**Background**

Plants that stack sacks, crates and machined parts on pallets want one floor-mounted machine that takes a load from a conveyor, turns it any way up and sets it down at the far side of a cell. We need a six-axis palletizing robot arm that can also load machine tools. The control cabinet exists already and stands apart. It holds six servo drives on 400 V three-phase and a two-channel stop circuit.

**Goals**

- Payload 130 kg. Reach 3,255 mm from the base axis to the wrist centre.
- Speeds from the base axis outward: 105, 100, 100, 170, 170 and 300°/s.
- The base axis turns ±180°.
- The wrist holds 800 N m about its roll and tilt axes and 400 N m about the flange axis.
- Repeatability ±0.1 mm.
- Two 12 mm air lines and ten control wires reach the wrist without hanging outside the forearm.
- After a year without power the robot still knows where its axes stand.

**Constraints**

- 300 robots a year. This is a mid-priced product: cost matters, but not ahead of reach and service life.
- Mass at most 1,500 kg, for the cranes and floors of the customers.
- Existing floor plates take eight M20 anchors, at the corners of a 380 × 480 mm and a 480 × 380 mm rectangle, with 12 mm dowels on a 456 mm square.
- Tools follow ISO 9409-1-125, with M10 screws and an 80 mm centring spigot.
- Dusty halls with splashing water: IP54.
- The maker is a robot builder with its own assembly, painting, turning, milling, grinding and gear cutting. It buys from moulders, forges, sheet-metal shops, foundries, die casters, spring makers, rubber shops, electronics assemblers and catalogue suppliers.

**Design reasoning**

**Where the reach comes from**

I set the shoulder 300 mm ahead of the base axis and make the lower arm 1,400 mm. The wrist centre lies 1,580 mm along the forearm, on a line 230 mm above the elbow axis. At 76° of forward lean the reach is 300 + 1,400 sin 76° + √(230² + 1,580²) = 3,255 mm.

There the load alone asks 130 × 9.81 × 2.955 = 3.8 kN m of the shoulder. With the links' own weight I estimate nearly 13 kN m. That decides most of the layout.

**Taking the weight off the shoulder**

A drive for 13 kN m would need 2.6 times the rating of the 4,900 N m reducer I want to use. A counterweight 0.5 m behind the axis would need 9,800 / (9.81 × 0.5) = 2,000 kg to offset 9.8 kN m, which is more than the whole mass limit.

I use a spring balancer behind the shoulder. A rod pulls a piston against three nested coil springs with about 200 N/mm together. The arm's pin sits 160 mm from the shoulder axis and draws the rod out by about 150 mm, so the pull rises from 31 kN near upright to 61 kN at full lean. There the lever is still 160 mm: 61 × 0.16 = 9.8 kN m. In the worst pose J2 keeps an estimated 4.93 kN m.

**One arm, beside the centre plane**

An arm held between two cheeks would load its bearings less. It would also need a second cheek outside the arm, and two bearing seats in line across it. I bolt the arm to one reducer on a single cheek, and the elbow brings the forearm back to the centre plane.

The price is a tilting moment. The balancer pulls 177 mm from the middle of the J2 bearings: 61 kN × 0.177 m = 10.8 kN m. J1 at its peak adds an estimated 6.9. J2's reducer therefore has two taper roller bearings good for 22 kN m. The arm's foot hides its hub, so sixteen M16 screws go in from the motor's side, through the reducer. At 103 kN each and friction 0.15 they grip with 16 × 103 × 0.085 × 0.15 = 21 kN m, against a drive peak of 12.25.

**A full turn, and a stop for it**

A fixed stop 36 mm wide and a 44 mm pin on a 258 mm radius would cost about 9° at each end. I let the stop swing. The pin pushes a lever against a dowel at 181.5°, and flips it over when it comes from the other side.

The harness must rise through the middle, so J1 has a hollow reducer with a 97 mm cable tube. Its motor stands 141 mm off the axis and drives through 19 and 94 teeth.

**Six drives against their loads**

All reducers are bought cycloidal units with built-in main bearings. Motors are bought servos with brakes and a limit of 3,500 rpm.

- **J1:** the ratio is 35.6 × 94/19 = 176. The outstretched, loaded arm has an estimated 3,800 kg m². The 7,840 N m peak gives 2 rad/s², so full speed comes in about 0.9 s. The bearings take 20 kN m and see about 15 at rest. J2 lifting at its full peak together with the balancer would bring at least 12.25 + 9.8 = 22, so the controller must limit that acceleration.
- **J2 and J3:** the ratio is 192.75, which asks 3,213 rpm at 100°/s. The motors could hold 8.6 and 6.7 kN m, so the reducers set the 4.9 kN m rating. With the tool hanging down, J3 needs about 4.5 kN m by estimate.
- **J4:** the ratio is 103 and the rating 980 N m, for 800 needed. Its bearings take 7.3 kN m; forearm and load ask about 3.2 at rest and 6.6 at J3's peak. That is close, so the supplier must confirm the bearings before release.
- **J5:** a 24-to-30-tooth belt and an 81:1 reducer give 101:1 and 1,000 N m, for 800 needed plus the wrist's own small weight.
- **J6:** a belt, a mitre pair, a spur stage and a 32.5:1 reducer give 60:1 and 490 N m, for 400 needed.

**Wrist motors inside the forearm**

The J5 and J6 motors could stand at the elbow and drive through concentric shafts. Those shafts would fill the J4 passage, which must carry hoses and leads. I lay both motors across the forearm, with belts under a cover on each side. They weigh 13 kg each and cost J3 13 × 9.81 × (1.268 + 1.116) = 0.3 kN m. The J4 tube keeps a clear 47 mm bore.

Twelve M12 screws fix the J5 reducer to a hub in one prong: 12 × 55 kN × 0.05 m × 0.15 = 4.95 kN m, twice the drive's peak. A floating ball bearing carries the wrist at the other prong.

**Iron castings and an aluminium forearm**

At 300 a year, sand castings give hollow, stiff shapes without costly dies. Base, turret, lower arm, elbow and tilt body are ductile iron. The forearm is aluminium A356, because its weight acts on both J3 and J2. Its root screws press through 25 mm heavy washers: 38 kN on 396 mm² is 96 MPa.

Accuracy depends on the reducer seats. At J2 and J3 the reducer's seat and the motor's pilot are cut from the same side and finished in one holding. The lower arm is long, so it carries 4 mm of stock on its lands.

Pins, hubs and the tool flange are turned C45. Spur gears are case-hardened 16MnCr5. Brackets and the base's flat covers are laser-cut sheet. Motors, reducers, bearings, seals, belts, mitre gears and connectors are bought.

**When an axis overruns**

Rubber blocks 30 mm high, on steel plates, meet the arm and the elbow two degrees past each end of J2 and J3. Over 22 mm of stroke each takes an estimated 0.6 kJ, the loaded arm at 35°/s. A faster overrun crushes the block. In a J1 crash the stop pin bends. Both are cheap to change, unlike the castings. At full speed, though, J2 brings 0.6 × (100/35)² = 4.9 kJ and J1 ½ × 3,800 × 1.83² = 6.4 kJ. Before release, crash tests with the full load must show that the abutments, the bent pin and the floor anchors still stop the arm, and any that fail to must be made stronger.

**Cables through four joints**

Two 34 mm conduits rise through J1, loop to the lower arm's foot, run up inside it and loop again to a connector block on the elbow. From there the leads and air hoses pass through J4 between two clips 678 mm apart, which gives them length to twist in. Two air unions and a 12-pin socket stand on a plate between the wrist's prongs.

A lithium pack in the base keeps the encoder counts: 8 Ah / 0.3 mA = 26,700 h. A spare socket lets the new pack go on before the old one comes off.

**Building and servicing it**

1. The J1 reducer goes on the base, then the turret and the J1 motor.
2. The J2 reducer follows, then the lower arm, and the J2 motor once the arm's screws are in.
3. The balancer is closed on a press and pinned in near dead centre, where its pull has almost no lever.
4. The elbow, forearm and wrist are built as units and bolted on.
5. The harness is plugged up with the covers off. Leads lie in slit grommets, and the elbow cover goes down over them.

The connector cover comes back 200 mm on its cable bow. Gauge-pin holes zero the axes.

**Check against the brief**

- Reach: met, 3,255 mm at full lean.
- Payload: to be tested. J2's estimated 4.93 kN m in its worst pose is 0.6 % over its rating. That rating is a measure of the reducer's life, not of what it can hold: the motor holds 8.6 kN m, and the reducer takes 12.25 at peaks.
- Speeds: not shown under load. No motor exceeds 3,213 rpm, but lifting 4.93 kN m at 100°/s takes 8.6 kW from J2's 7 kW motor. Before release the J2 and J3 motors' torque at speed must be checked, and larger ones chosen if needed.
- Base turn: met, ±180° with the stop at 181.5°.
- Wrist torques: met at 980, 1,000 and 490 N m. A load held out level brings J3 to about 5.3 kN m and J2 to as much as 4.93 + 0.8 = 5.73, both above their ratings. The motors can hold that, but at a steady 5.73 a reducer lasts only (4.9 / 5.73)^(10/3) = 59 % of its rated life. Before release both lives must be worked out over a full palletizing cycle with such a load, and a larger reducer chosen where one falls short.
- Repeatability and IP54: to be tested.
- Air and wires: met, with two 12 mm lines and twelve cores.
- Position memory: met on calculation, about three years.
- Mass: 1,360 kg calculated, against 1,500; the first robot must be weighed.
- Floor plate: met, with 22 mm anchor holes and 12 mm dowel holes on its pattern.
- Tool interface: holes and 80 mm pilot met. The rim is 180 mm, so tools that centre on the standard's 160 mm rim do not fit. The buyer must say whether there are any; the flange would then need that rim.
- Cost: not costed; the parts still need quotes.
- Service life: not shown. The balancer springs see up to 840 MPa, so their fatigue life must be worked out; the conduits and leads twisting 180° in J1, and the leads and hoses twisting 200° in J4, need a life test.
- Cabinet: six motors for its six 400 V drives. The buyer has yet to confirm that they give 21 A for J1 and J2, 17 A for J3 and 7 A for J4 to J6, with peaks of 40 A for J1 to J3 and 20 A for the rest.

The conduit loops have only about 14 mm to spare at the ends of travel, so their clamps must be set with care. Tilting J5 also turns J6, and the controller must take that out. The model doesn't yet have this correction, nor any of the stronger abutments, stop pin and floor anchors, larger motors and reducers or 160 mm flange rim that the tests, the calculations and the buyer's answers may call for.

design.py (build123d, millimetres) builds the pieces and their assembly, and ends with product, the parts list, where each made piece names the folder of its shop programs. Its other words: bodies: what moves as one, the first standing still; joins: how the copies of a body hold; joints: a tree, each at 0 in the pose drawn; stops: copies that meet at the end of a range; loops: pins that close a linkage; couples: gears, screws, belts and cables; followers: pushed along until they touch; springs: their two ends; cables: drawn only; order: each copy with the way it comes from, and how far; show: about six seconds of the product at work; stands: false if it is held, hung or bolted down; mounted: what a wall, door or bench holds; pushed: stays until it is moved on; yearly: how many are made in a year; spec: the ratings, loads, sizes and flows of such a product; drives: what moves each axis; tools: tool points with their payload; unit: two parts of one bought reducer or screw. Part 1 of 5:

FILE: design.py
"""Six-axis handling and palletizing robot: 130 kg payload, 3,255 mm reach."""

import math
from collections import namedtuple
from functools import cache

from build123d import *


# Each link has its own frame: x forward, y to the robot's left, z up.
# A turned shape: from z = start, steps of (diameter, z where the step ends) outside and inside. tips: a gear's outside, left square.
# nose: the height of a long lead-in for a seal's lip, at the start (negative) or the end; track: the diameter that has it, if not the end's.
Round = namedtuple("Round", "start outside inside tips nose track", defaults=((), 0, 0, 0))
# A machined round seat under a face (depth 0: only faced). inner: the opening in its floor. lead: its chamfer. fine: bored or ground.
Seat = namedtuple("Seat", "face d depth inner lead fine", defaults=(0, 0, 0, False))
# Holes in a face. kind: "clear", "ream", "tap" (blind, depth of thread) or "tap through". head: a counterbore's (d, depth). fine: a fine pitch.
Holes = namedtuple("Holes", "face spots d depth kind head fine", defaults=("clear", None, 0))
Gear = namedtuple("Gear", "module teeth start end")
Ring = namedtuple("Ring", "bore d width")
Spring = namedtuple("Spring", "d wire coils free fitted")
Keyway = namedtuple("Keyway", "shaft width height start end")
# box: the height of the terminal box under the power plug. rear: both sockets stand on the encoder's cap.
Servo = namedtuple("Servo", "square notch plate length cap_d cap pilot circle bolt shaft reach key plug box rear", defaults=(False,))
Reducer = namedtuple("Reducer", "carrier body flange spigot levels case_bolt case_spots out_bolt out_spots case_pin out_pin")


def top(z, x=0, y=0):
    return Plane((x, y, z), (1, 0, 0), (0, 0, 1))


def under(z, x=0, y=0):
    return Plane((x, y, z), (1, 0, 0), (0, 0, -1))


def right(y, x=0, z=0):
    return Plane((x, y, z), (1, 0, 0), (0, -1, 0))


def left(y, x=0, z=0):
    return Plane((x, y, z), (1, 0, 0), (0, 1, 0))


def front(x, y=0, z=0):
    return Plane((x, y, z), (0, 1, 0), (1, 0, 0))


def back(x, y=0, z=0):
    return Plane((x, y, z), (0, -1, 0), (-1, 0, 0))


def polar(radius, angle, x=0, y=0):
    return (x + radius * math.cos(math.radians(angle)), y + radius * math.sin(math.radians(angle)))


def circle_of(count, d, first=0):
    return [polar(d / 2, first + 360 * k / count) for k in range(count)]


def corners(width, height, x=0, y=0):
    return [(x + i * width / 2, y + j * height / 2) for i in (-1, 1) for j in (-1, 1)]


def around(spots, pattern):
    return [(x + u, y + v) for x, y in spots for u, v in pattern]


def grease_holes(face, spots, depth):
    """For taper plugs DIN 906 M10 x 1."""
    return Holes(face, spots, 10, depth, "tap through", fine=1)


def nipple_holes(face, depth):
    """For a grease nipple DIN 71412 A M6, and the way on from it."""
    return [Holes(face, CENTRE, 6, NIPPLE_THREAD + 2, "tap"), Holes(face, CENTRE, TAP_DRILL[6], depth)]


def bearing_seat(face, ring, inner, lead=0, pressed=False):
    return Seat(face, ring.d + (-TIGHT if pressed else SLIP), ring.width, inner, lead, True)


def grooved(d, seat, start, end):
    """The steps of a spigot up to end, with a groove at start for an O-ring that seals in the seat."""
    return [(d, start), (seat - 2 * O_RING_GROOVE, start + 1.5 * O_RING_CORD), (d, end)]


def dowel_hole(face, pin, flip_x=1, flip_y=1):
    return Holes(face, [(flip_x * pin[0], flip_y * pin[1])], DOWEL, DOWEL_SINK + 1, "ream")


def zero_hole(face, x=0, y=0, depth=8):
    """With its axis at zero, a gauge pin goes through such a hole in one link into its twin in the other."""
    return Holes(face, [(x, y)], ZERO_PIN, depth, "ream")


# ---- Axes and pose
SHOULDER_OUT, SHOULDER_UP = 300, 660
ARM_LENGTH = 1400  # at the full lean of 76 degrees the wrist centre reaches 3,255
ELBOW_RISE, FOREARM_LENGTH = 230, 1580
FLANGE_OUT = 228
ARM_LEAN, FOREARM_DIP = -10, 12.3

# ---- Shop sizes
STOCK, ARM_STOCK = 3, 4  # on cast faces that are machined; more on the long lower arm
FIT, PRESS, FINE_PRESS = 0.04, 0.08, 0.04  # off a spigot that slips in; on one that is pressed as turned, and as ground
# A ball bearing is pressed on one ring only, and has C3 clearance
TIGHT, SNUG, SLIP = 0.02, 0.01, 0.03  # off an N6 seat or a g6 shaft; on a k5 shaft; on a G7 seat, as room for retaining compound
PILOT_FIT = 0.1  # off a pilot that sits more loosely
LEAD = 0.6  # lead-in chamfers
BACKLASH, ROOT_FLARE = 0.12, 0.1
PLASTIC_WALL, DRAFT = 3, 1.5
CLEAR = {3: 3.4, 4: 4.5, 5: 5.5, 6: 6.6, 8: 9, 10: 11, 12: 13.5, 16: 17.5}
PITCH = {3: 0.5, 4: 0.7, 5: 0.8, 6: 1, 8: 1.25, 10: 1.5, 12: 1.75, 16: 2, 20: 2.5, 27: 2}
TAP_DRILL = {3: 2.5, 4: 3.3, 5: 4.2, 6: 5, 8: 6.8, 10: 8.5, 12: 10.2, 16: 14, 20: 17.5, 27: 25}
# Screws from M10 up are class 12.9, tightened to 38 kN (M10, 73 N m), 55 kN (M12, 128 N m) and 103 kN (M16, 318 N m)
CAP_HEAD = {3: (5.5, 2.5), 4: (7, 3), 5: (8.5, 4), 6: (10, 5), 8: (13, 6), 10: (16, 8), 12: (18, 10), 16: (24, 14), 20: (30, 17)}  # ISO 4762
CLINCH = {3: (4.2, 6.3, 1.5), 4: (5.4, 7.9, 2), 6: (8.7, 11, 4)}  # self-clinching nuts: hole, body, height
LID_SHEET, LID_GASKET, LID_GASKET_FITTED = 3, 2, 1.6  # flat lids, on rubber and a milled rim
CENTRE = [(0, 0)]
O_RING_CORD, O_RING_GROOVE = 2, 1.6
CARRIER_SEAL, J1_CARRIER_SEAL, J1_TUBE_SEAL = 62, 263, 108  # what the O-rings in the carriers' faces go round
NIPPLE_THREAD = 5.5
# The gauge pin that zeroes the axes, and where it goes in
ZERO_PIN, J1_ZERO, ARM_ZERO, J4_ZERO, J5_ZERO, J6_ZERO = 5, polar(202, -78.75), polar(128, -45), 89, 82, 85

# ---- Servo motors: flange face at z = 0, shaft toward -z
LARGE_PLUG, POWER_PLUG, ENCODER_PLUG = Ring(40, 46, 58), Ring(23, 28, 34), Ring(17, 21, 28)  # thread, body, height
SOCKET_BACK, SOCKET_PAD, SOCKET_THREAD = 62, 4, 7
LARGE_SERVO = Servo(176, 31, 20, 224, 100, 49, 114.3, 200, 12, 35, 79, Keyway(35, 10, 8, -52, -12), LARGE_PLUG, 32)
MEDIUM_SERVO = LARGE_SERVO._replace(length=204)
SMALL_SERVO = Servo(130, 23, 12, 184, 84, 38, 110, 145, 8, 22, 40, Keyway(22, 6, 6, -38, -18), POWER_PLUG, SOCKET_PAD)
FOREARM_SERVO, REAR_SOCKETS = SMALL_SERVO._replace(rear=True), (18, -22)  # they face the window opposite
SERVO_PILOT_HEIGHT, BRAKE_ROOM = 4, 56
PLUG_NOSE = {LARGE_PLUG: 60, POWER_PLUG: 42, ENCODER_PLUG: 42}
PLUG_PITCH = {LARGE_PLUG: 1.5, POWER_PLUG: 1, ENCODER_PLUG: 1}
LUG_SHEET, LUG_LENGTH = 0.8, 18  # ring terminals of the earth wires

# ---- Cycloidal reducers: output face at z = 0; levels: where body, flange and spigot begin, and the far end
J1_MOTOR_ANGLE = 107
J1_POCKETS, J1_POCKET_FLOOR = 16, 57
J1_RV = Reducer(344, 420, 444, 360, (9, 19, 93, 105),
                12, [polar(203, 360 * k / J1_POCKETS + a) for k in range(J1_POCKETS) for a in (-3.5, 3.5)],
                16, [polar(152, -(J1_MOTOR_ANGLE + group + a)) for group in (45, 162, 198, 315) for a in (-12, 0, 12)],
                polar(203, 180 / J1_POCKETS), (152, 0))
ARM_RV = Reducer(216, 275, 325, 275, (8, 64, 92, 128), 12, circle_of(24, 300, 7.5), 16, circle_of(15, 170), (150, 0), (-96, 0))
# J2 is a size larger, to house two taper roller bearings 32940 (200 x 280 x 51).
# The arm's foot hides its hub, so its screws come from the motor's side, through the carrier
J2_RV = Reducer(216, 300, 344, 296, (8, 64, 92, 142), 12, circle_of(24, 322, 7.5), 16, circle_of(16, 170), (161, 0), polar(96, 168.75))
J2_BOLT_SINK = 36
ARM_PILOT = Ring(0, 25, 18)  # on both carriers, for the reamed holes in the arm's hubs
J4_RV = Reducer(196, 236, 270, 212, (8, 77, 102, 112), 10, circle_of(16, 254, 11.25), 12, circle_of(12, 160), (0, -127), polar(80, 15))
# The J5 output screws grip with 4,950 N m, twice the drive's peak
J5_RV = Reducer(128, 186, 222, 180, (4, 15, 31, 64), 8, circle_of(16, 204, 11.25), 12, circle_of(12, 100, 15), (102, 0), (56, 0))
J6_RV = Reducer(120, 158, 200, 170, (4, 39, 53, 59), 8, circle_of(12, 186, 15), 8, circle_of(12, 98, 15), (94, 0), (49, 0))
DOWEL, DOWEL_SINK = 6, 8  # each flange is centred by a pilot and clocked by one dowel
ARM_RV_MOTOR, J2_RV_MOTOR, RV_END_ROOM = 163, 173, 3  # from the output face to the motor's flange; behind the reducer
ARM_RV_BORES, J2_RV_BORES = [(0, 19.8), (30.2, 77.8), (56.2, ARM_RV.levels[3])], [(0, 29.8), (30.2, 87.8), (56.2, J2_RV.levels[3])]
ARM_RV_INPUT = Round(20, [(30, 78), (56, 155)], [(18, 50), (CLEAR[10], ARM_RV_MOTOR - LARGE_SERVO.reach), (LARGE_SERVO.shaft, 155)])
J1_RV_INPUT = Round(-57, [(120 + SNUG, -41), (120 + FINE_PRESS, -12), (130, 60)], [(108, 60)])
J4_RV_INPUT = Round(40, [(78, 119), (70 + TIGHT, 145), (70 + SNUG, 155)], [(58, 155)])
J5_RV_INPUT = Round(8, [(34, 55)], [(20, 40), (0, 55)])
J6_RV_INPUT = Round(15, [(56, 61), (50 + TIGHT, 75), (50 + SNUG, 82)], [(42, 82)])
J1_KEY, J4_KEY = Keyway(120, 12, 8, -38, -13), Keyway(70, 10, 8, 120, 142)
J5_KEY, J6_KEY = Keyway(20, 6, 6, 14, 34), Keyway(50, 6, 6, 61, 73)
# A soft ring parts each centre gear from its bearing, so that the hardened gears keep 9 of steel or more over their keyways
J1_SPACER, J4_SPACER, J6_SPACER = Ring(120.3, 130, 2), Ring(70.3, 78, 2), Ring(50.3, 56, 2)
J1_DRAIN = grease_holes(Plane(Rot(0, 0, -123.75) * front(J1_RV.flange / 2, 0, 83).location), CENTRE, 51)
CASE_HOLES = {1: [zero_hole(under(J1_RV.levels[0]), *J1_ZERO), J1_DRAIN], **dict.fromkeys((2, 3), [zero_hole(under(ARM_RV.levels[0]), *ARM_ZERO)]),
              4: [zero_hole(left(J4_RV.flange / 2, 0, J4_ZERO))], 5: [zero_hole(under(J5_RV.levels[0]), J5_ZERO)], 6: []}

# ---- Bearings (ISO 15) and lip seals (DIN 3760)
B6824, B6814, B6810, B6914 = Ring(120, 150, 16), Ring(70, 90, 10), Ring(50, 65, 7), Ring(70, 100, 16)
B6807, B6004, B6204, B6002, NA4910 = Ring(35, 47, 7), Ring(20, 42, 12), Ring(20, 47, 14), Ring(15, 32, 9), Ring(50, 72, 23)
NNF5010 = Ring(50, 80, 40)
J1_SEAL, J4_SEAL, J5_SEAL, J6_SEAL = Ring(105, 130, 12), Ring(55, 72, 8), Ring(25, 35, 7), Ring(40, 52, 7)
FLANGE_SEAL, TRUNNION_SEAL, PINION_SEAL = Ring(140, 160, 10), Ring(50, 68, 8), Ring(35, 45, 7)
SUPPORT_SEAL, CROSS_SEAL, ROD_WIPER = Ring(70, 100, 6), Ring(19, 30, 7), Ring(45, 55, 7)
SEAL_LIP, SEAL_LEAD = 0.3, 20  # how far a lip presses on its shaft, and the angle that leads it on

# ---- Base
BASE_HEIGHT, BASE_TOP_R, BASE_FOOT_R, BASE_WALL, BASE_DECK = 200, 222, 230, 20, 32
FOOT_REACH, FOOT_WIDTH, FOOT_TIP, FOOT_HEIGHT = 340, 168, 64, 32
RIB_THICKNESS, RIB_HEIGHT, RIB_REACH = 14, 160, 264
ANCHOR_SPOTS, DOWEL_SPOTS = corners(380, 480) + corners(480, 380), corners(456, 456)
BOX_FRONT, BOX_REAR, BOX_WIDTH, BOX_NECK, BOX_HEIGHT, BOX_MID, BOX_WALL = -298, -386, 362, 280, 188, 102, 12
NECK_PADS = [(right(-152, -225, 167), 58, 28), (right(-148, -231, 135), 30, 14)]
BOX_STUDS, DRUM_BOSS = [(-396, -168), (-396, 168)], left(BASE_TOP_R + 5, 0, 183)
FLOOR_COVER_D, FLOOR_COVER_UP, FLOOR_COVER_SPOTS, FLOOR_VENTS = 416, 12, circle_of(6, 396), (55, 100, 145)
STOP_PIVOT, STOP_PAD, STOP_PAD_TOP, STOP_SWING = -335, (100, 170, 24), 218, 36
# The pin presses the lever against a dowel right behind it, at 181.5 degrees of J1, and flips it back from the other side
LEVER_NOSE, LEVER_WIDTH, LEVER_THICKNESS, LEVER_HUB, LEVER_PIVOT = 88, 36, 20, 56, 24
STOP_DOWEL, STOP_DOWEL_DEPTH, STOP_DOWEL_REACH = 20, 30, 60
STOP_DOWEL_SPOTS = [polar(LEVER_WIDTH / 2 + STOP_DOWEL / 2, s * (STOP_SWING + 90), *polar(STOP_DOWEL_REACH, s * STOP_SWING)) for s in (1, -1)]
# A split frame grips the harness and seals the cable box from the drum, which drains through its floor
ENTRY, ENTRY_SIZE, ENTRY_WINDOW, ENTRY_WALL, ENTRY_SCREWS = back(-236, -52, 104), (140, 108, 17), (100, 86), 16, corners(122, 84)
# Each cable in it: diameter, y, z
ENTRY_CABLES = [(34, -36, 84), (34, -76, 84), (13, -36, 125), (7, -27, 139), (13, -18, 125), (7, -27, 111)]
# The conduits end in it. Their cores and the leads go on in a bow, each at its own height, so the connector cover comes back 200
CORE_BUNDLE, BOW_REACH, BOW_LEVELS = 15, 126, (84, 69, 111, 139, 125, 95)
HOSE_LEVELS, HOSE_ENTRIES = (55, 43), [(-10, -4), (0, -11)]  # of the air hoses' bows, and their places in conduit 2
# The box ends in a milled rim round two rooms: the connectors', and the battery's, which holds nothing over 3.6 V and has a cover of its own
SHEET, PANEL_WIDTH, PANEL_HEIGHT, PANEL_CORNER, BOX_LAND = 2, 370, 196, 4, 16
BOX_RIM = back(-460, 0, BOX_MID)
PANEL = BOX_RIM.offset(LID_GASKET_FITTED + LID_SHEET)
CONNECTOR_SPAN, BATTERY_SPAN = (-39, PANEL_WIDTH / 2), (-PANEL_WIDTH / 2, -40)  # of the covers, seen from behind
BATTERY_FLOOR, BATTERY_WALL, BATTERY_BOSS = BOX_RIM.offset(-45), 10, Ring(0, 12, 6)
BATTERY_SEAT, GLAND_SPOT, GLAND_THREAD, GLAND_HEIGHT = BATTERY_FLOOR.offset(BATTERY_BOSS.width), (-78, 0), 12, 20


def rim_spots(span, columns):
    """The screws round a cover of the cable box."""
    first, pitch = span[0] + BOX_LAND / 2, (span[1] - span[0] - BOX_LAND) / (columns - 1)
    return [(first + pitch * k, row * (PANEL_HEIGHT - BOX_LAND) / 2) for k in range(columns) for row in (-1, 0, 1) if row or k in (0, columns - 1)]


PANEL_SPOTS, BATTERY_COVER_SPOTS = rim_spots(CONNECTOR_SPAN, 3), rim_spots(BATTERY_SPAN, 2)
BOARD_SPOT, BOARD_SIZE, BOARD_SCREWS = (-112, 46), (90, 56, 1.6), corners(80, 46)
BOARD_PLUGS, SPARE_PLUG_Y, PIN_PITCH = (-32, 34), 12, 2.5  # of the battery and of the encoders; the new battery goes on the spare before the old comes off
BATTERY_SPOT, BATTERY_SIZE, BATTERY_SCREWS = (-112, -44), (64, 52, 20), [(-40, 0), (40, 0)]
BATTERY_BOSSES = around([BOARD_SPOT], BOARD_SCREWS) + around([BATTERY_SPOT], BATTERY_SCREWS)
BASE_EARTH = back(BOX_FRONT - BOX_WALL - 4, -142, BOX_MID)
BASE_UNDER_SEATS = [Seat(under(0), 2 * BASE_FOOT_R + 4, 0, 410), Seat(under(0), FLOOR_COVER_D + 4, FLOOR_COVER_UP, 370)]
BASE_TOP_SEATS = [Seat(top(BASE_HEIGHT), 2 * BASE_TOP_R + 6, 0, J1_RV.spigot),
                  Seat(top(BASE_HEIGHT), J1_RV.spigot, BASE_DECK + 4, J1_RV.spigot, 1),
                  Seat(top(STOP_PAD_TOP, STOP_PIVOT), STOP_PAD[1] + 18)]
BASE_HOLES = [Holes(under(0), ANCHOR_SPOTS, 22, FOOT_HEIGHT),  # for M20 anchors
              Holes(under(0), DOWEL_SPOTS, 12, FOOT_HEIGHT, "ream"),
              Holes(top(BASE_HEIGHT), J1_RV.case_spots, 12, 24, "tap"), dowel_hole(top(BASE_HEIGHT), J1_RV.case_pin, flip_y=-1),
              Holes(under(FLOOR_COVER_UP), FLOOR_COVER_SPOTS, 6, 12, "tap"),
              Holes(BOX_RIM, PANEL_SPOTS + BATTERY_COVER_SPOTS, 5, 10, "tap"), Holes(ENTRY, ENTRY_SCREWS, 6, 10, "tap"), Holes(DRUM_BOSS, CENTRE, 8, 8, "tap"),
              Holes(BATTERY_SEAT, BATTERY_BOSSES, 3, 7, "tap"), Holes(BATTERY_FLOOR, [GLAND_SPOT], GLAND_THREAD, BATTERY_WALL, "tap through", fine=1.5),
              Holes(top(STOP_PAD_TOP, STOP_PIVOT), CENTRE, 20, 31, "tap"), Holes(BASE_EARTH, CENTRE, 5, 9, "tap"),
              Holes(top(STOP_PAD_TOP, STOP_PIVOT), STOP_DOWEL_SPOTS, STOP_DOWEL, STOP_DOWEL_DEPTH, "ream")]
# On the connector cover, seen from behind
INLET_SPOTS, INLET_WINDOW, INLET_SCREWS = [(15, 0), (80, 0)], (35, 86), corners(32, 103)  # size 16B bulkhead housings
USER_SPOT, AIR_SPOTS, USER_SCREWS = (136, 40), [(136, -8), (136, -44)], corners(26, 26)
INLET_DEPTH, SOCKET_HOLE, AIR_THREAD, AIR_HOLE, AIR_DEPTH = 24, 23, 20, 20.5, 14

# ---- J1 drive, in the reducer's and the motor's frames
J1_FACE = BASE_HEIGHT + J1_RV.levels[2]
J1_WHEEL, J1_PINION = Gear(2.5, 94, -37, -12), Gear(2.5, 19, -129, -102)
J1_CENTRES = J1_WHEEL.module * (J1_WHEEL.teeth + J1_PINION.teeth) / 2
J1_MOTOR_SPOT, J1_MOTOR_FACE = polar(J1_CENTRES, J1_MOTOR_ANGLE), 433
J1_GEAR_ROOM, J1_POCKET_SILL = 41, 8
J1_WHEEL_BLANK = Round(J1_SPACER.width - J1_GEAR_ROOM, [(150, J1_WHEEL.start), (240, J1_WHEEL.end)], [(J1_KEY.shaft, J1_WHEEL.end)], 240)
J1_PINION_BLANK = Round(J1_PINION.start, [(52.5, J1_PINION.end), (40, -82), (56, -8)], [(18, -112), (11, -LARGE_SERVO.reach), (35, -8)], 52.5)
J1_TUBE_PILOT = 106
J1_TUBE = Round(-75, [(J1_SEAL.bore, 93), (J1_TUBE_PILOT - FIT, 105), (144, 111)], [(97, 111)], nose=-2.5)  # it turns with its seal
J1_TUBE_SPOTS = circle_of(4, 126, 45)

# ---- Buffers: a rubber block on a steel plate, screwed to the face of a cast abutment, two degrees past each end of J2 and J3.
# The drive's peak and the load press it with 87 kN. Over its 22 of stroke it takes 0.6 kJ, the loaded arm at 35 degrees a second;
# a faster overrun crushes it, and it is changed. At full speed, 420 kN, the abutment's root sees under 300 MPa.
BUFFER_SIZE, BUFFER_PLATE, BUFFER_SCREWS, BUFFER_SCREW_ROOM = (44, 50, 30), 3, [(0, -13), (0, 13)], 11
BUFFER_HEIGHT, ABUTMENT_WIDTH = BUFFER_SIZE[2] + BUFFER_PLATE, 48
J2_BUFFER_ANGLES, J2_BUFFER_RADIUS, J2_BUFFER_Y = (-45, 186), 202, -48
J3_BUFFER_ANGLES, J3_BUFFER_RADIUS, J3_BUFFER_Y = (-65.5, 231.5), 194, -95
J2_ABUTMENT = [(0, -75), (30, -75), (120, 16), (120, 36), (0, 36)]  # behind its face, y
J2_ABUTMENT_BACKING = ((160, 228), (196, 226))  # radii and angles: it ties the rear one to the barrel


def buffer_faces(hub, radius, angles):
    """The faces of an axis's two abutments, with x away from the axis."""
    return [Plane(hub.location * Rot(0, 0, angle) * Pos(radius, -way * BUFFER_HEIGHT) * Rot(-90 * way, 0, 0)) for angle, way in zip(angles, (1, -1))]


J2_BUFFERS = buffer_faces(right(J2_BUFFER_Y, SHOULDER_OUT, SHOULDER_UP), J2_BUFFER_RADIUS, J2_BUFFER_ANGLES)
J3_BUFFERS = buffer_faces(right(J3_BUFFER_Y, 0, ARM_LENGTH), J3_BUFFER_RADIUS, J3_BUFFER_ANGLES)

# ---- Conduits, their clamps and brackets
CONDUIT, CONDUIT_PITCH, CLAMP_RISE, CLAMP_WIDTH, CLAMP_BRIDGE = 34, 50, 21, 14, 38
BRACKET_SHEET, BRACKET_WIDTH, BRACKET_FOOT, BRACKET_REACH = 3, 56, 34, 104
BRACKET_SCREWS, BRACKET_CLAMPS = [(-16, -22), (16, -22)], [(-14, 56), (14, 56)]
HEAD_CLAMP_DROP, HOSE_RING, HOSE_RING_FOOT = 60, Ring(38, 44, 12), 5
# Points and headings on each conduit's free loop: 680 long at J2, which takes 665 leaning back, and 540 and 528 at J3, which takes 526 and 514
J2_LOOPS = [[(199, -519, 477, 0.97, 0.26, 0.19), (340, -340, 488, 0.14, 0.98, -0.04)], [(118, -475, 481, 0.93, -0.35, 0.09), (257, -419, 472, 0.43, 0.89, -0.3)]]
J3_LOOPS = [[(28, -323, 55, -0.08, -0.39, 0.91), (21, -218, 240, -0.08, 0.93, 0.36)], [(43, -298, 106, 0.34, -0.08, 0.94), (59, -196, 256, -0.11, 0.95, 0.33)]]
# P-clips grip the leads on both sides of J4 and above J1
CLIP_WIDTH, CLIP_BAND, CLIP_FOOT, CLIP_TAB, J1_BUNDLE, J4_BUNDLE = 15, 2, 1.6, 17, 26, 30
J1_LEADS = [(0, 6.5), (8, 0), (0, -6.5), (-8, 0)]  # in their clip: power and encoder of J1, and of J2
J4_POWER, J4_ENCODER, J4_HOSE, J4_SIGNAL = (5, -8.2), (10.9, -2), (6, 6.1), (0, -1.2)  # y and z in theirs

# ---- Turret
TURRET_UNDER, TURRET_FLOOR, TURRET_DECK, TURRET_WALL, DISH_R, HUB_R = 288, 312, 365, 18, 255, 186
J2_FACE, J3_FACE = -78, -130  # the reducers' output faces
CHEEK_FACE = J2_FACE + J2_RV.levels[2]
CHEEK_PLANS = {  # height: the outline from front to rear
    292: [(266, 0), (256, 76), (198, 180), (70, 258), (-50, 262), (-166, 208), (-232, 78), (-240, 0)],
    380: [(342, 0), (326, 82), (236, 183), (86, 266), (-50, 278), (-175, 225), (-246, 86), (-254, 0)],
    470: [(412, 0), (392, 86), (275, 180), (100, 264), (-50, 286), (-180, 234), (-254, 92), (-264, 0)],
    565: [(466, 0), (442, 86), (308, 168), (116, 250), (-50, 284), (-182, 238), (-256, 94), (-266, 0)],
    660: [(496, 0), (468, 86), (324, 152), (128, 226), (-50, 266), (-182, 228), (-256, 92), (-266, 0)],
    755: [(500, 0), (466, 78), (326, 130), (136, 196), (-50, 240), (-182, 208), (-256, 86), (-266, 0)],
    850: [(486, 0), (444, 62), (320, 100), (140, 160), (-50, 206), (-182, 182), (-256, 76), (-266, 0)]}
CHEEK_CROWN = [(CHEEK_FACE + 2, 178), (110, 171), (205, 146), (300, 112)]  # y, radius about J2
CHEEK_TOE, CHEEK_HEEL = (316, 280), (-290, 290)
CHEEK_ROOM = [(-300, TURRET_FLOOR), (280, TURRET_FLOOR), (386, 520), (150, 660), (150, 900), (-300, 900)]
CHEEK_WEB_REAR, CHEEK_BARREL_R = 76, 174
BROW_RADII, BROW_ANGLES, BROW_FACE, BROW_LUG_R, BROW_LUG_ANGLES = (177, 188), (38, 135), -2, 200, (62, 70)
CHEEK_RIB = [(300, 200, 268, -96, 40, 24), (362, 226, 326, -66, 40, 20), (424, 304, 380, -46, 40, 14), (486, 368, 424, -40, 40, 12)]  # z, x0, x1, y0, y1, corner
TRUNNION_X, TRUNNION_Z, BALANCER_Y = -316, 625, -184
EAR_R, EAR_FACE, EAR_INNER, EAR_OUTER = 62, 161.3, 165, 194  # from the balancer's middle: the thrust face, the cast face, the outside
EAR_OPENING, NEEDLE_START = 68, 164  # the bearings stand close to the can
CRADLE_ROWS = [(296, -196, 160, -250, 50, 100), (376, -272, 160, -334, 26, 84), (456, -334, 160, -370, 8, 52),
               (536, -370, 160, -375, 7, 26), (616, -384, 160, -375, 7, 14), (696, -386, 160, -375, 7, 12)]  # z, x0, x1, y0, y1, corner
CRADLE_TOE, SADDLE_R, SADDLE_Z = (94, 342), 154, 584
CONDUIT_WINDOW, LEAD_WINDOW = (-176, 417, 140, 60), (206, 450, 70, 50)  # x, z, length, height
FORK_LUG_X, FORK_LUG_SIZE, FORK_LUG_ENDS, FORK_LUG_Z = 113, (31, 56), (-405, 266), 330
STOP_PIN_X, STOP_PIN_D, STOP_PIN_SINK = 258, 44, 45  # in a crash the pin bends, and is changed
STOP_PIN = Round(-STOP_PIN_SINK, [(STOP_PIN_D - FIT, 66)], [(17.5, 36), (26, 66)])
STOP_SOCKET = Seat(under(TURRET_UNDER, STOP_PIN_X), STOP_PIN_D, STOP_PIN_SINK, 0, 1)
TURRET_CLIP = Plane(Rot(0, 0, J1_MOTOR_ANGLE) * back(46, -44, 408).location * Rot(0, 0, 90))
TURRET_BRACKET = Plane(right(-374, -46, 412).location * Rot(0, 0, 10))
# Accessory pads with M8 holes on the cradle's back and the cheek's rib, and a plain one in the cradle; a cored hole drains the cheek
TURRET_PADS = [(back(-286, -150, 375), [(-18, 0), (18, 0)]), (right(-54, 316, 420), CENTRE), (right(-32, -205, 407), CENTRE)]
CHEEK_DRAIN = Seat(front(330, 50, 346), 24, 60)
J1_MOTOR_PAD = Plane(top(J1_MOTOR_FACE, *J1_MOTOR_SPOT).location * Rot(0, 0, J1_MOTOR_ANGLE))
EARS = [right(BALANCER_Y - EAR_OUTER, TRUNNION_X, TRUNNION_Z), left(BALANCER_Y + EAR_OUTER, TRUNNION_X, TRUNNION_Z)]
TRUNNION_CAP_SPOTS = circle_of(12, 92, 15)


def motor_wall(rv, motor):
    """How thick the wall between the J2 or J3 reducer and its motor is."""
    return motor - rv.levels[3] - RV_END_ROOM


def arm_reducer_seats(face, rv, motor):
    """The face and seat for the case of the J2 or J3 reducer, and the bore that pilots its motor, which is cut through from the same side."""
    depth = rv.levels[3] - rv.levels[2] + RV_END_ROOM
    return [Seat(face, rv.flange + 9, 0, rv.spigot), Seat(face, rv.spigot, depth, rv.spigot, 1, True),
            Seat(face.offset(-depth), LARGE_SERVO.pilot, motor_wall(rv, motor) + 1, LARGE_SERVO.pilot, fine=True)]


def motor_seats(face, servo, faced):
    return [Seat(face, faced, 0, servo.pilot), Seat(face, servo.pilot, SERVO_PILOT_HEIGHT + 2, servo.pilot, 1)]


def motor_holes(face, servo):
    return Holes(face, circle_of(4, servo.circle, 45), servo.bolt, 18, "tap")


J2_CASE_FACE = right(CHEEK_FACE, SHOULDER_OUT, SHOULDER_UP)
J2_MOTOR_PAD, J2_WALL = left(J2_FACE + J2_RV_MOTOR, SHOULDER_OUT, SHOULDER_UP), motor_wall(J2_RV, J2_RV_MOTOR)
CAP_PLUG = Ring(0, 25, 7)
J2_ACCESS = Holes(J2_MOTOR_PAD, circle_of(len(J2_RV.out_spots), 2 * J2_RV.out_spots[0][0], ARM_LEAN), CAP_PLUG.d, J2_WALL + 1, "ream")  # to the J2 screws
# Fill and vent plugs of J1, whose drain is in its case, and fill and drain plugs of J2 and J3
GREASE_HOLES = [grease_holes(top(TURRET_DECK + STOCK), [(0, -106), (-106, -10)], 34), grease_holes(J2_MOTOR_PAD, [(-106, 0), (106, 0)], J2_WALL),
                grease_holes(left(J3_FACE + ARM_RV_MOTOR), [(0, -106), (0, 106)], motor_wall(ARM_RV, ARM_RV_MOTOR))]
TURRET_UNDER_SEATS = [Seat(under(TURRET_UNDER), 2 * HUB_R + 4, 0, J1_RV.carrier), Seat(under(TURRET_UNDER), J1_RV.carrier, J1_FACE - TURRET_UNDER, 246, 1),
                      bearing_seat(under(J1_FACE + J1_GEAR_ROOM), B6824, J1_SEAL.d, 1), Seat(under(J1_FACE - J1_RV_INPUT.start), 140, 1, J1_SEAL.d),
                      Seat(under(J1_FACE - J1_RV_INPUT.start + 1), J1_SEAL.d, J1_SEAL.width, 114), Seat(STOP_SOCKET.face, 66), STOP_SOCKET]
TURRET_TOP_SEATS = motor_seats(J1_MOTOR_PAD, LARGE_SERVO, 240)
TURRET_BOLT_SEATS = [Seat(top(TURRET_DECK, x, -y), 28) for x, y in J1_RV.out_spots]
EAR_SEATS = [[Seat(ear, 2 * EAR_R - 6, 0, EAR_OPENING), bearing_seat(ear, NA4910._replace(width=EAR_OUTER - NEEDLE_START), EAR_OPENING, 1, pressed=True)]
             for ear in EARS]
THRUST_FACES = [Seat(side(BALANCER_Y + s * EAR_FACE, TRUNNION_X, TRUNNION_Z), 96, 0, EAR_OPENING) for side, s in ((left, -1), (right, 1))]
J2_SEATS, J2_MOTOR_SEATS = arm_reducer_seats(J2_CASE_FACE, J2_RV, J2_RV_MOTOR), motor_seats(J2_MOTOR_PAD, LARGE_SERVO, 240)
TURRET_RIGHT_SEATS, TURRET_LEFT_SEATS = J2_SEATS + EAR_SEATS[0], J2_MOTOR_SEATS + EAR_SEATS[1]
TURRET_CORED = [Seat(under(J1_FACE - STOCK), 246, J1_GEAR_ROOM + STOCK), Seat(under(J1_FACE), 108, 80), Seat(under(J1_FACE + J1_POCKET_SILL + 1, *J1_MOTOR_SPOT), 60, 53),
                Seat(J1_MOTOR_PAD, 70, 84), CHEEK_DRAIN, *[Seat(ear, EAR_OPENING, EAR_OUTER - EAR_FACE + 6) for ear in EARS]]
CLAMPING_BOSS = Seat(right(FORK_LUG_ENDS[0] + STOCK, -114, 480), 36, 28)  # cast on for the jaws and milled off
TURRET_DRAINS = Holes(under(TURRET_UNDER + 1), [polar(212, angle) for angle in (34, 48, 75, 95, 112, 195, 210)], 9, 30)
TURRET_HOLES = [Holes(under(J1_FACE), J1_RV.out_spots, CLEAR[16], TURRET_DECK - J1_FACE), dowel_hole(under(J1_FACE), J1_RV.out_pin),
                Holes(STOP_SOCKET.face.offset(-STOP_PIN_SINK), CENTRE, 16, 23, "tap"), zero_hole(under(TURRET_UNDER + 1, *J1_ZERO), depth=30),
                motor_holes(J1_MOTOR_PAD, LARGE_SERVO), motor_holes(J2_MOTOR_PAD, LARGE_SERVO),
                Holes(J2_CASE_FACE, J2_RV.case_spots, 12, 26, "tap"), dowel_hole(J2_CASE_FACE, J2_RV.case_pin),
                *GREASE_HOLES[:2], J2_ACCESS, Holes(TURRET_CLIP, CENTRE, 6, 12, "tap"),
                Holes(TURRET_BRACKET, BRACKET_SCREWS, 6, 12, "tap"), *[Holes(face, spots, 8, 10, "tap") for face, spots in TURRET_PADS[:2]],
                *[Holes(ear, TRUNNION_CAP_SPOTS, 6, 12, "tap") for ear in EARS],
                *[Holes(face, BUFFER_SCREWS, 6, 11, "tap") for face in J2_BUFFERS],
                *[Holes(side(y, 0, FORK_LUG_Z), corners(2 * FORK_LUG_X, 30), 12, 20, "tap") for side, y in zip((right, left), FORK_LUG_ENDS)]]

# ---- Lower arm: origin on J2, z toward J3
ARM_ROWS = [(-40, -170, 222, -286, -80, 22), (110, -118, 240, -300, -82, 26), (265, -70, 251, -316, -92, 28),
            (428, -58, 252, -327, -105, 28), (591, -60, 231, -331, -114, 28), (754, -72, 200, -328, -118, 28),
            (917, -101, 180, -316, -120, 28), (1080, -138, 168, -299, -123, 26), (1243, -162, 163, -279, -127, 20),
            (1405, -166, 166, -256, -130, 12), (1570, -166, 166, -228, -132, 10)]  # z, rear, front, outer, inner, corner
ARM_WALL, ARM_HEAD_R, ARM_FOOT_R, ARM_HUB_D, ARM_HUB = 15, 162, 150, 268, 26
HUB_RELIEF, LAND_RISE = 110, 1  # the arm's machined faces are raised rings
ARM_ARCH = [(-112, -30), (-36, 20), (60, 38), (190, 38), (238, 58), (258, 106)]  # the foot's lower edge
ARM_TOE = [(122, -96, 50), (196, 70, 34)]  # the front corners of the foot's plate: x, z, radius
HEAD_POCKET_R, HEAD_POCKET_DROP, SHROUD_EDGE, SHROUD_INNER = 141, 44, -82, 143
HEAD_PASSAGE = (12, -215, 92, 102)  # x, y, width and depth of the conduits' way into the pocket
ARM_BOSSES = [right(-256, *polar(154, 18, 0, ARM_LENGTH)), right(-264, *polar(154, 160, 0, ARM_LENGTH)), right(-126, 136, 4)]
PIN_RADIUS, LUG_R, LUG_FACE, LUG_SLOT = 160, 58, -296, 62
PIN_SINK, PIN_RECESS, PIN_BORE = 4, 100, 58
RIDGE_RADII, RIDGE_ANGLES, RIDGE_FACE, RIDGE_END, RIDGE_END_FACE = (180, 224), (33, 120), -46, 20, -24
PAD_SPOTS, PAD_SIZE, PAD_HOLES = [(72, 170, -332), (6, 1143, -318)], (104, 38), [(-36, 0), (0, 0), (36, 0)]  # x, z, face
OVAL_SPOTS, OVAL_SIZE, OVAL_WINDOW, OVAL_SCREWS = [(100, 448, -100), (46, 960, -118)], (124, 80), (84, 56), [(0, -52), (0, 52)]
ARM_INNER_THREADS = Holes(left(-123.5, 20, 1147), [(52 * (k - 1.5), 0) for k in range(4)], 6, 9, "tap")
HUB_COVER_D, HUB_COVER_HEIGHT, HUB_COVER_WALL, HUB_BRACKET_DROP = 218, 26, 5, 40
HUB_COVER_SPOTS = [(x + HUB_BRACKET_DROP, y) for x, y in BRACKET_SCREWS]
ARM_HUBS = [(J2_FACE, 0), (J3_FACE, ARM_LENGTH)]
ARM_FLOORS = [right(y - ARM_HUB, 0, z) for y, z in ARM_HUBS]
HUB_COVERS = [Plane(floor.location * Rot(0, 0, -90)) for floor in ARM_FLOORS]
PIN_FACE, PIN_SPOTS = right(LUG_FACE + PIN_SINK, -PIN_RADIUS), circle_of(8, 76, 22.5)
HUB_LANDS = [Seat(left(y, 0, z), ARM_RV.carrier, 0, HUB_RELIEF) for y, z in ARM_HUBS]
HUB_BORES = [Seat(land.face.offset(-LAND_RISE), ARM_PILOT.d, ARM_HUB, ARM_PILOT.d, LEAD) for land in HUB_LANDS]
SCREW_LAND, PIN_LAND = Seat(ARM_FLOORS[1], HUB_COVER_D - 4, 0, 56), Seat(PIN_FACE, 86, 0, PIN_BORE - 2 * STOCK)
ARM_LANDS = [*HUB_LANDS, SCREW_LAND, PIN_LAND]
ARM_PIN_BORES = [Seat(PIN_FACE, PIN_BORE, 80, PIN_BORE, LEAD), Seat(right(BALANCER_Y + LUG_SLOT / 2, -PIN_RADIUS), NNF5010.bore, 80, NNF5010.bore, LEAD)]
# Pairs of slanted holes under the hub covers, by which both ends of the casting are screwed to the mill's angle plate
PLATE_LEAN = 32


def clamping_holes(hub, lean, above, *across):
    return Holes(Plane(hub.face.location * Pos(0, -above, -ARM_HUB / 2) * Rot(lean, 0, 0)).offset(22), [(x, 0) for x in across], 6, 44)


FOOT_UP_HOLES = [clamping_holes(hub, PLATE_LEAN, above, -x, x) for hub in HUB_BORES for above, x in ((-10, 38), (-36, 10))]
HEAD_UP_HOLES = [clamping_holes(HUB_BORES[0], -PLATE_LEAN, -108, -14, 38), clamping_holes(HUB_BORES[1], -PLATE_LEAN, 24, -38, 38)]
ARM_HOLES = [Holes(left(J2_FACE), J2_RV.out_spots, 16, ARM_HUB, "tap through"), Holes(left(J3_FACE, 0, ARM_LENGTH), ARM_RV.out_spots, CLEAR[16], ARM_HUB),
             *[dowel_hole(left(y, 0, z), rv.out_pin) for (y, z), rv in zip(ARM_HUBS, (J2_RV, ARM_RV))],
             *[zero_hole(hub.face, ARM_ZERO[0], -ARM_ZERO[1], 37) for hub in HUB_BORES],
             *[Holes(boss, CENTRE, 8, 12, "tap") for boss in ARM_BOSSES], ARM_INNER_THREADS,
             Holes(PIN_FACE, PIN_SPOTS, 6, 14, "tap"), *[Holes(face, HUB_COVER_SPOTS, 6, 13, "tap") for face in HUB_COVERS],
             *[Holes(right(y, x, z), PAD_HOLES, 10, 16, "tap") for x, z, y in PAD_SPOTS],
             *[Holes(left(y, x, z), OVAL_SCREWS, 4, 10, "tap") for x, z, y in OVAL_SPOTS],
             *[Holes(face, BUFFER_SCREWS, 6, 11, "tap") for face in J3_BUFFERS]]

# ---- Balancer: origin between the trunnions, z along the rod
CAN_D, CAN_BORE, CAN_REAR, CAN_MOUTH, CAN_END_WALL, CAN_EDGE = 290, 260, -196, 302, 16, 36
CAP_SQUARE, CAP_CORNER, CAP_THICKNESS, CAN_FLANGE, CAN_BOSS = 294, 56, 26, 44, 158
CAP_SPOTS = [polar(151, 45 + 90 * k + a) for k in range(4) for a in (-12, 12)]
LID_D, LID_HOLE, LID_SPOTS = 196, 150, circle_of(4, 176, 45)
PIN_SPOT = polar(PIN_RADIUS, 180 - ARM_LEAN, SHOULDER_OUT - TRUNNION_X, SHOULDER_UP - TRUNNION_Z)
EYE_AT, BALANCER_RISE = math.hypot(*PIN_SPOT), math.degrees(math.atan2(PIN_SPOT[1], PIN_SPOT[0]))
EYE_D, EYE_WIDTH, EYE_NECK, EYE_SHANK, EYE_SHOULDER = 104, 52, 56, 100, 72
CIRCLIP, CIRCLIP_GROOVE = Ring(72, 83.5, 2.5), 2.65  # DIN 472, for a bore of 80
ROD_D, ROD_LENGTH, ROD_STUD, ROD_THREAD = 45, 436, 36, 27
ROD_START = EYE_AT - EYE_SHANK - ROD_LENGTH
ROD = Round(0, [(ROD_D, ROD_LENGTH), (ROD_THREAD - 3, ROD_LENGTH + 7), (ROD_THREAD, ROD_LENGTH + ROD_STUD)])
SPRING_STEP, SPRING_PILOTS = 6, (190, 140, 102)  # each spring stands on the pilots of the one round it
PISTON_FACE, CAP_FACE, CAP_FRONT = -78, CAN_MOUTH - 6, CAN_MOUTH + CAP_THICKNESS
PISTON = Round(-96, [(224, -88), (252, PISTON_FACE), *[(d, PISTON_FACE + k * SPRING_STEP) for k, d in enumerate(SPRING_PILOTS, 1)], (72, 12)],
               [(34, -34), (22, 0), (ROD_D + 0.1, 12)])
CAP = Round(208, [*[(d, CAP_FACE - k * SPRING_STEP) for k, d in enumerate([*SPRING_PILOTS, 92])][::-1],
                  (CAN_BORE + 6 - PILOT_FIT, CAN_MOUTH), (348, CAP_FRONT)], [(55, CAP_FRONT)])  # its guide tube
# The rod is ground stock, so the play is in the bush; pressing takes half of it. Two wipers keep the grease between the bushes
ROD_BUSH = Round(0, [(55 + PRESS, 36), (66, 47)], [(ROD_D + 0.1, 47 - ROD_WIPER.width), (ROD_WIPER.d, 47)])
SPRING_SEAT = ROD_START + PISTON_FACE
SPRING_FITTED = CAP_FACE - SPRING_SEAT
# Together 200 N/mm: 31 kN with the arm upright and 61 kN at full lean, where each bar sees 840 MPa and is 40 from solid
OUTER_SPRING, MIDDLE_SPRING = Spring(252, 30, 6.75, 605, SPRING_FITTED), Spring(186, 22, 9.25, 600, SPRING_FITTED - 2 * SPRING_STEP)
INNER_SPRING = Spring(136, 16, 12.75, 590, SPRING_FITTED - 4 * SPRING_STEP)
# Each pin's 30 kN bear on the wall of a bored socket with 44 MPa; that leaves 720 N m for its screws, which keep its face shut to 1,290
PIN_SOCKET = Ring(0, 64, 12)
TRUNNION_PIN = Round(CAN_BOSS - PIN_SOCKET.width, [(PIN_SOCKET.d - TIGHT, NEEDLE_START - 1), (58, NEEDLE_START), (NA4910.bore + SNUG, NEEDLE_START + NA4910.width),
                                                   (TRUNNION_SEAL.bore - FIT, EAR_OUTER + 8)])
TRUNNION_PIN_SPOTS = circle_of(4, 28, 45)
THRUST_WASHER = Round(CAN_BOSS, [(88, CAN_BOSS + 3)], [(PIN_SOCKET.d + 1, CAN_BOSS + 3)])
CAP_SPIGOT = EAR_OUTER - NEEDLE_START - NA4910.width  # it holds the needle bearing's outer ring, and a lip keeps the inner one on
TRUNNION_CAP = Round(-CAP_SPIGOT, [(NA4910.d - PILOT_FIT, 0), (108, 8)], [(64, 1 - CAP_SPIGOT), (NA4910.bore + 3, 0), (TRUNNION_SEAL.d, 8)])
PIN_SHOULDER = LUG_FACE + PIN_SINK - BALANCER_Y + NNF5010.width / 2
# The eye's inner ring and a spacer behind it are pressed against the pin's shoulder, clear of the cast cheeks
SPACER_LENGTH = 8
ARM_PIN = Round(-202, [(NNF5010.bore - FIT, PIN_SHOULDER - NNF5010.width - SPACER_LENGTH), (NNF5010.bore + SNUG, PIN_SHOULDER), (PIN_BORE - FIT, 0), (92, 8)])
PIN_SPACER = Round(0, [(PIN_BORE, SPACER_LENGTH)], [(NNF5010.bore + SNUG - FINE_PRESS, SPACER_LENGTH)])
# Grease nipples for the trunnions, the rod's bushes and the eye
TRUNNION_NIPPLE, CAP_NIPPLE = top(EAR_OUTER + 8), Plane(top(CAP_FRONT, 0, -42).location * Rot(21, 0, 0)).offset(1.6)
EYE_NIPPLE = Plane(Rot(0, 0, 235) * front(EYE_D / 2).location)
CAN_GUSSET, CAN_TOP_BOSS = [(0, 0, 38), (0, 150, 6)], back(-CAN_D / 2 - 4, 0, CAN_REAR + 46)
CAN_SIDES = [right(-CAN_BOSS), left(CAN_BOSS)]
CAN_MOUTH_SEATS = [Seat(top(CAN_MOUTH), 352, 0, CAN_BORE), Seat(top(CAN_MOUTH), CAN_BORE + 6, 7, CAN_BORE, 1)]
CAN_SIDE_SEATS = [[Seat(side, 94), Seat(side, PIN_SOCKET.d, PIN_SOCKET.width, 0, LEAD, True)] for side in CAN_SIDES]
CAN_HOLES = [Holes(top(CAN_MOUTH), CAP_SPOTS, 12, 28, "tap"), Holes(under(CAN_REAR), LID_SPOTS, 5, 10, "tap"), Holes(CAN_TOP_BOSS, CENTRE, 8, 10, "tap"),
             *[Holes(side.offset(-PIN_SOCKET.width), TRUNNION_PIN_SPOTS, 10, 18, "tap through") for side in CAN_SIDES]]

# ---- Elbow: origin on J3, x along the forearm
BARREL_R, BARREL_END, BOWL_R = 172, 116, 148
NOSE_FACE, NOSE_R, ELBOW_WALL, J4_PARTITION = 455, 138, 14, 388
ELBOW_ROWS = [(-70, -56, 84, 80, 180, 3), (10, -86, 100, 10, 240, 4), (90, -110, 112, -30, 272, 3.6), (170, -124, 124, -6, 312, 2.6),
              (250, -133, 133, 58, 350, 2.3), (330, -137, 137, 87, 365, 2.1), (395, -138, 138, 92, 368, 2),
              (NOSE_FACE + STOCK, -138, 138, 92, 368, 2)]  # x, y0, y1, z0, z1, fullness
J4_WHEEL, J4_PINION = Gear(2, 59, 119, 137), Gear(2, 21, -260, -238)
J4_CENTRES = J4_WHEEL.module * (J4_WHEEL.teeth + J4_PINION.teeth) / 2
J4_MOTOR_X, J4_BOSS, J4_BOSS_END, MOTOR_BED = 180, 136, 372, [(STOCK, 182), (130, 212), (300, 212)]
ELBOW_ROOM = [(J4_PARTITION, 400), (205, 400), (205, 203), (40, 187), (40, 168), (104, 138), (150, 86), (172, 0), (J4_PARTITION, 0)]
J4_FACE = NOSE_FACE + J4_RV.levels[2]
J3_CASE_FACE, J3_MOTOR_PAD = right(J3_FACE + ARM_RV.levels[2]), left(J3_FACE + ARM_RV_MOTOR)
J4_MOTOR_PAD, NOSE = back(J4_MOTOR_X, 0, ELBOW_RISE + J4_CENTRES), front(NOSE_FACE, 0, ELBOW_RISE)
ELBOW_STOP_ANGLES, ELBOW_STOP_RADII = (10.5, 129.5), (168, 224)
# Each stop lug and the buttress behind it: degrees, and section (radius, y)
ELBOW_LUG = [(16, [(168, -120), (216, -120), (216, -92), (168, -92)]), (38, [(168, -92), (216, -92), (216, -60), (168, 10)])]
ELBOW_PADS, ELBOW_PAD_FACE, ELBOW_PAD_HOLES = (278, 356), -144, [(0, -30), (0, 30)]
JUNCTION, JUNCTION_SIZE, JUNCTION_DEPTH, JUNCTION_NOSE, NOSE_SINK = left(142, 280, 212), (250, 140), 48, 208, 14
JUNCTION_CORNER, JUNCTION_LAND = 14, 6
JUNCTION_HOLLOW = (front(173, 102, 222), 36, 60, 12)  # cored out behind the pad
BLOCK_SIZE = (60, 88, 42)
JUNCTION_WINDOW, JUNCTION_SPOTS, BLOCK_X, BLOCK_SCREWS = (40, 2, 110, 80), corners(226, 116), -62, [(0, -52), (0, 52)]
ELBOW_BRACKET, ELBOW_BRACKET_SCREWS = right(-98, 14, 204), corners(28, 40)
ELBOW_BRACKET_HOLES = ELBOW_BRACKET_SCREWS + [(-48, 20), (-76, 20)]  # two are spare
ELBOW_BRACKET_OUTLINE = [(26, -32), (26, 36), (-30, 40), (-130, 40), (-130, 14), (-40, -32)]

ELBOW_SHELF, ELBOW_SHELF_CLAMPS = (-130, -50, 40, 70), [(-106, -26), (-106, -54)]  # x0, x1, bend, reach
USER_BRACKET = Plane(top(ELBOW_RISE + NOSE_R + 6, 372, 48).location * Rot(0, 0, -90))
USER_BRACKET_REACH, USER_OUTLET = 48, (0, 29)
AIR_OUTLETS, LEAD_OUTLETS, CONDUIT_INLETS, JUNCTION_MID = (30, 70), (-85, -62, -39), (-24, 24), 24
# The harness is plugged up with the cover off. Each lead lies in a slit grommet that stands on the gasket, and the cover's notches,
# which are open to its rim, go down over them. The air unions stand on a bracket, so the cover carries nothing
NOTCH_DEPTH, NOTCH_FLARE, GROMMET_WALL, GROMMET_LIP = JUNCTION_MID - LID_GASKET_FITTED, 2, 2, 1.2
JUNCTION_WALLS = [Plane(Rot(0, 0, turn) * right(-reach / 2).location * Rot(-DRAFT, 0, 0) * Pos(0, NOTCH_DEPTH))
                  for turn, reach in ((0, JUNCTION_SIZE[1]), (180, JUNCTION_SIZE[1]), (-90, JUNCTION_SIZE[0]))]  # top, bottom, rear
NOTCH_SPOTS = {7: [(0, LEAD_OUTLETS[1]), (1, -LEAD_OUTLETS[2])], 10: [(0, x) for x in LEAD_OUTLETS[::2]], 13: [(1, -LEAD_OUTLETS[0])],
               AIR_THREAD: [(0, x) for x in AIR_OUTLETS], CONDUIT: [(2, x) for x in CONDUIT_INLETS]}  # by what passes: wall, place along it
NOTCHES = {d: [Plane(JUNCTION_WALLS[wall].location * Pos(x, 0)) for wall, x in spots] for d, spots in NOTCH_SPOTS.items()}
UNION_BRACKET = Plane(top(0, sum(AIR_OUTLETS) / 2, -57).location * Rot(0, 0, 180))
UNION_BRACKET_SIZE, UNION_BRACKET_SCREWS = (96, 19, 40), [(-41, -12.5), (41, -12.5)]  # width, foot, reach
UNION_SPOTS = [(x - UNION_BRACKET.origin.X, JUNCTION_MID) for x in AIR_OUTLETS]
SMALL_PADS = [Plane(right(-132, 330, 160).location * Rot(0, 0, 90)), *[back(-BARREL_R - 6, 40, z) for z in (-30, 30)]]
PINION_SEAL_FACE = front(NOSE_FACE - 51 - PINION_SEAL.width, 0, ELBOW_RISE + J4_CENTRES)
ELBOW_EARTH = (-20, 55)  # under the junction cover
ELBOW_CLIP = Plane(left(-J4_BUNDLE / 2 - CLIP_BAND, 358, ELBOW_RISE - J4_BUNDLE / 2 - CLIP_TAB).location * Rot(0, 0, 180))
J4_SCREW_Z = -24
J4_ACCESS = grease_holes(top(ELBOW_RISE + J4_CENTRES + J4_BOSS / 2, J4_MOTOR_X - J4_SCREW_Z), CENTRE, 47)  # to the pinion shaft's set screw
ELBOW_STUD, ELBOW_RIB, ELBOW_RIB_Z = right(-96, 372, 336), [(200, -40), (200, -66), (300, -88), (300, -40)], 332
J4_GREASE_HOLES = [grease_holes(side(ELBOW_RISE + s * (NOSE_R + 1), 424), CENTRE, 34) for side, s in ((top, 1), (under, -1))]
ELBOW_RIGHT_SEATS = arm_reducer_seats(J3_CASE_FACE, ARM_RV, ARM_RV_MOTOR)
ELBOW_LEFT_SEATS = motor_seats(J3_MOTOR_PAD, MEDIUM_SERVO, 240)
ELBOW_REAR_SEATS = motor_seats(J4_MOTOR_PAD, SMALL_SERVO, 176)
PINION_BEARING_SEAT = bearing_seat(front(NOSE_FACE - 43, 0, ELBOW_RISE + J4_CENTRES), B6807, 43)
ELBOW_NOSE_SEATS = [Seat(NOSE, 2 * NOSE_R + 4, 0, J4_RV.spigot), Seat(NOSE, J4_RV.spigot, 43, B6814.d, 1),
                    bearing_seat(NOSE.offset(-43), B6814, J4_SEAL.d, LEAD), Seat(NOSE.offset(-53), 83, 1, J4_SEAL.d),
                    Seat(NOSE.offset(-54), J4_SEAL.d, J4_SEAL.width, 58), Seat(NOSE.offset(-62), 58, 10, 58),
                    PINION_BEARING_SEAT, Seat(front(NOSE_FACE - 50, 0, ELBOW_RISE + J4_CENTRES), PINION_SEAL.d, PINION_SEAL.width + 1, 43),
                    Seat(PINION_SEAL_FACE, 43, 14, 43)]
ELBOW_CORED = [Seat(J4_MOTOR_PAD, 44, 29)]
ELBOW_HOLES = [Holes(J3_CASE_FACE, ARM_RV.case_spots, 12, 26, "tap"), Holes(NOSE, J4_RV.case_spots, 10, 24, "tap"),
               dowel_hole(J3_CASE_FACE, ARM_RV.case_pin), dowel_hole(NOSE, J4_RV.case_pin),
               motor_holes(J3_MOTOR_PAD, MEDIUM_SERVO), motor_holes(J4_MOTOR_PAD, SMALL_SERVO), GREASE_HOLES[2], *J4_GREASE_HOLES,
               Holes(JUNCTION, [ELBOW_EARTH], 5, 9, "tap"), Holes(ELBOW_CLIP, CENTRE, 6, 12, "tap"), Holes(ELBOW_STUD, CENTRE, 6, 8, "tap"), J4_ACCESS,
               Holes(JUNCTION, JUNCTION_SPOTS, 5, 12, "tap"), Holes(JUNCTION, [(BLOCK_X, y) for _, y in BLOCK_SCREWS], 4, 10, "tap"),
               Holes(Plane(JUNCTION.location * UNION_BRACKET.location), UNION_BRACKET_SCREWS, 4, 10, "tap"),
               *[Holes(face, [(-12, 0), (12, 0)], 6, 10, "tap") for face in SMALL_PADS],
               Holes(ELBOW_BRACKET, ELBOW_BRACKET_SCREWS, 6, 12, "tap"), Holes(USER_BRACKET, BRACKET_SCREWS, 6, 12, "tap"),
               *[Holes(right(ELBOW_PAD_FACE, x, ELBOW_RISE), ELBOW_PAD_HOLES, 8, 12, "tap") for x in ELBOW_PADS]]

# ---- J4 drive and collar, along the forearm from J3
ROOT_FACE, ROOT_FLANGE, ROOT_SPIGOT, ROOT_PIN, COLLAR_WEB = 603, 22, 196, (0, 120), 22
# Two screws in each bay between the forearm's ribs, on one milled seat; their washers press the aluminium with 96 MPa
ROOT_SPOTS = [polar(120, 45 * k + a) for k in range(8) for a in (-7.5, 7.5)]
ROOT_SEAT, ROOT_WASHER = ROOT_FACE + ROOT_FLANGE - 2, Ring(10.5, 25, 4)
ROOT_SCREW_SEATS = [Seat(front(ROOT_SEAT, *spot), 100) for spot in circle_of(8, 304)]
J4_HUB_END = J4_RV_INPUT.outside[1][1] - J4_SPACER.width
J4_WHEEL_BLANK = Round(J4_WHEEL.start, [(122, J4_WHEEL.end), (96, J4_HUB_END)], [(J4_KEY.shaft, J4_HUB_END)], 122)
J4_SHAFT = Round(J4_PINION.start, [(46, J4_PINION.end), (36.8, -232), (B6807.bore + SNUG, -214), (34.2, -8)], [(0, -46), (SMALL_SERVO.shaft, -8)], 46, 1.2)
COLLAR_BORE, J4_TUBE_GROOVE = 56, J4_FACE + 10
J4_TUBE = Round(384, [(J4_SEAL.bore, J4_FACE - 2), *grooved(COLLAR_BORE - FIT, COLLAR_BORE, J4_TUBE_GROOVE, J4_FACE + COLLAR_WEB), (90, J4_FACE + COLLAR_WEB + 5)],
                [(47, J4_FACE + COLLAR_WEB + 5)], nose=-1.9)
J4_TUBE_SPOTS = circle_of(4, 74, 45)
COLLAR = Round(NOSE_FACE + 2, [(280, ROOT_FACE)],
               [(J4_RV.flange + 2, NOSE_FACE + 38), (256, J4_FACE - 5), (J4_RV.carrier, J4_FACE), (COLLAR_BORE, J4_FACE + COLLAR_WEB), (ROOT_SPIGOT, ROOT_FACE)])

# ---- Forearm: x along J4, from J3
FOREARM_ROWS = [(615, 100, 100, 2), (724, 102, 101, 2), (833, 116, 107, 2.3), (942, 146, 120, 3.2), (1050, 190, 133, 4.6), (1157, 222, 136, 5.6),
                (1262, 232, 134, 5.6), (1367, 232, 130, 5.6), (1472, 232, 125, 5.6), (1577, 232, 121, 5.6), (1707, 232, 118, 5.6)]  # x, half width, half height, fullness
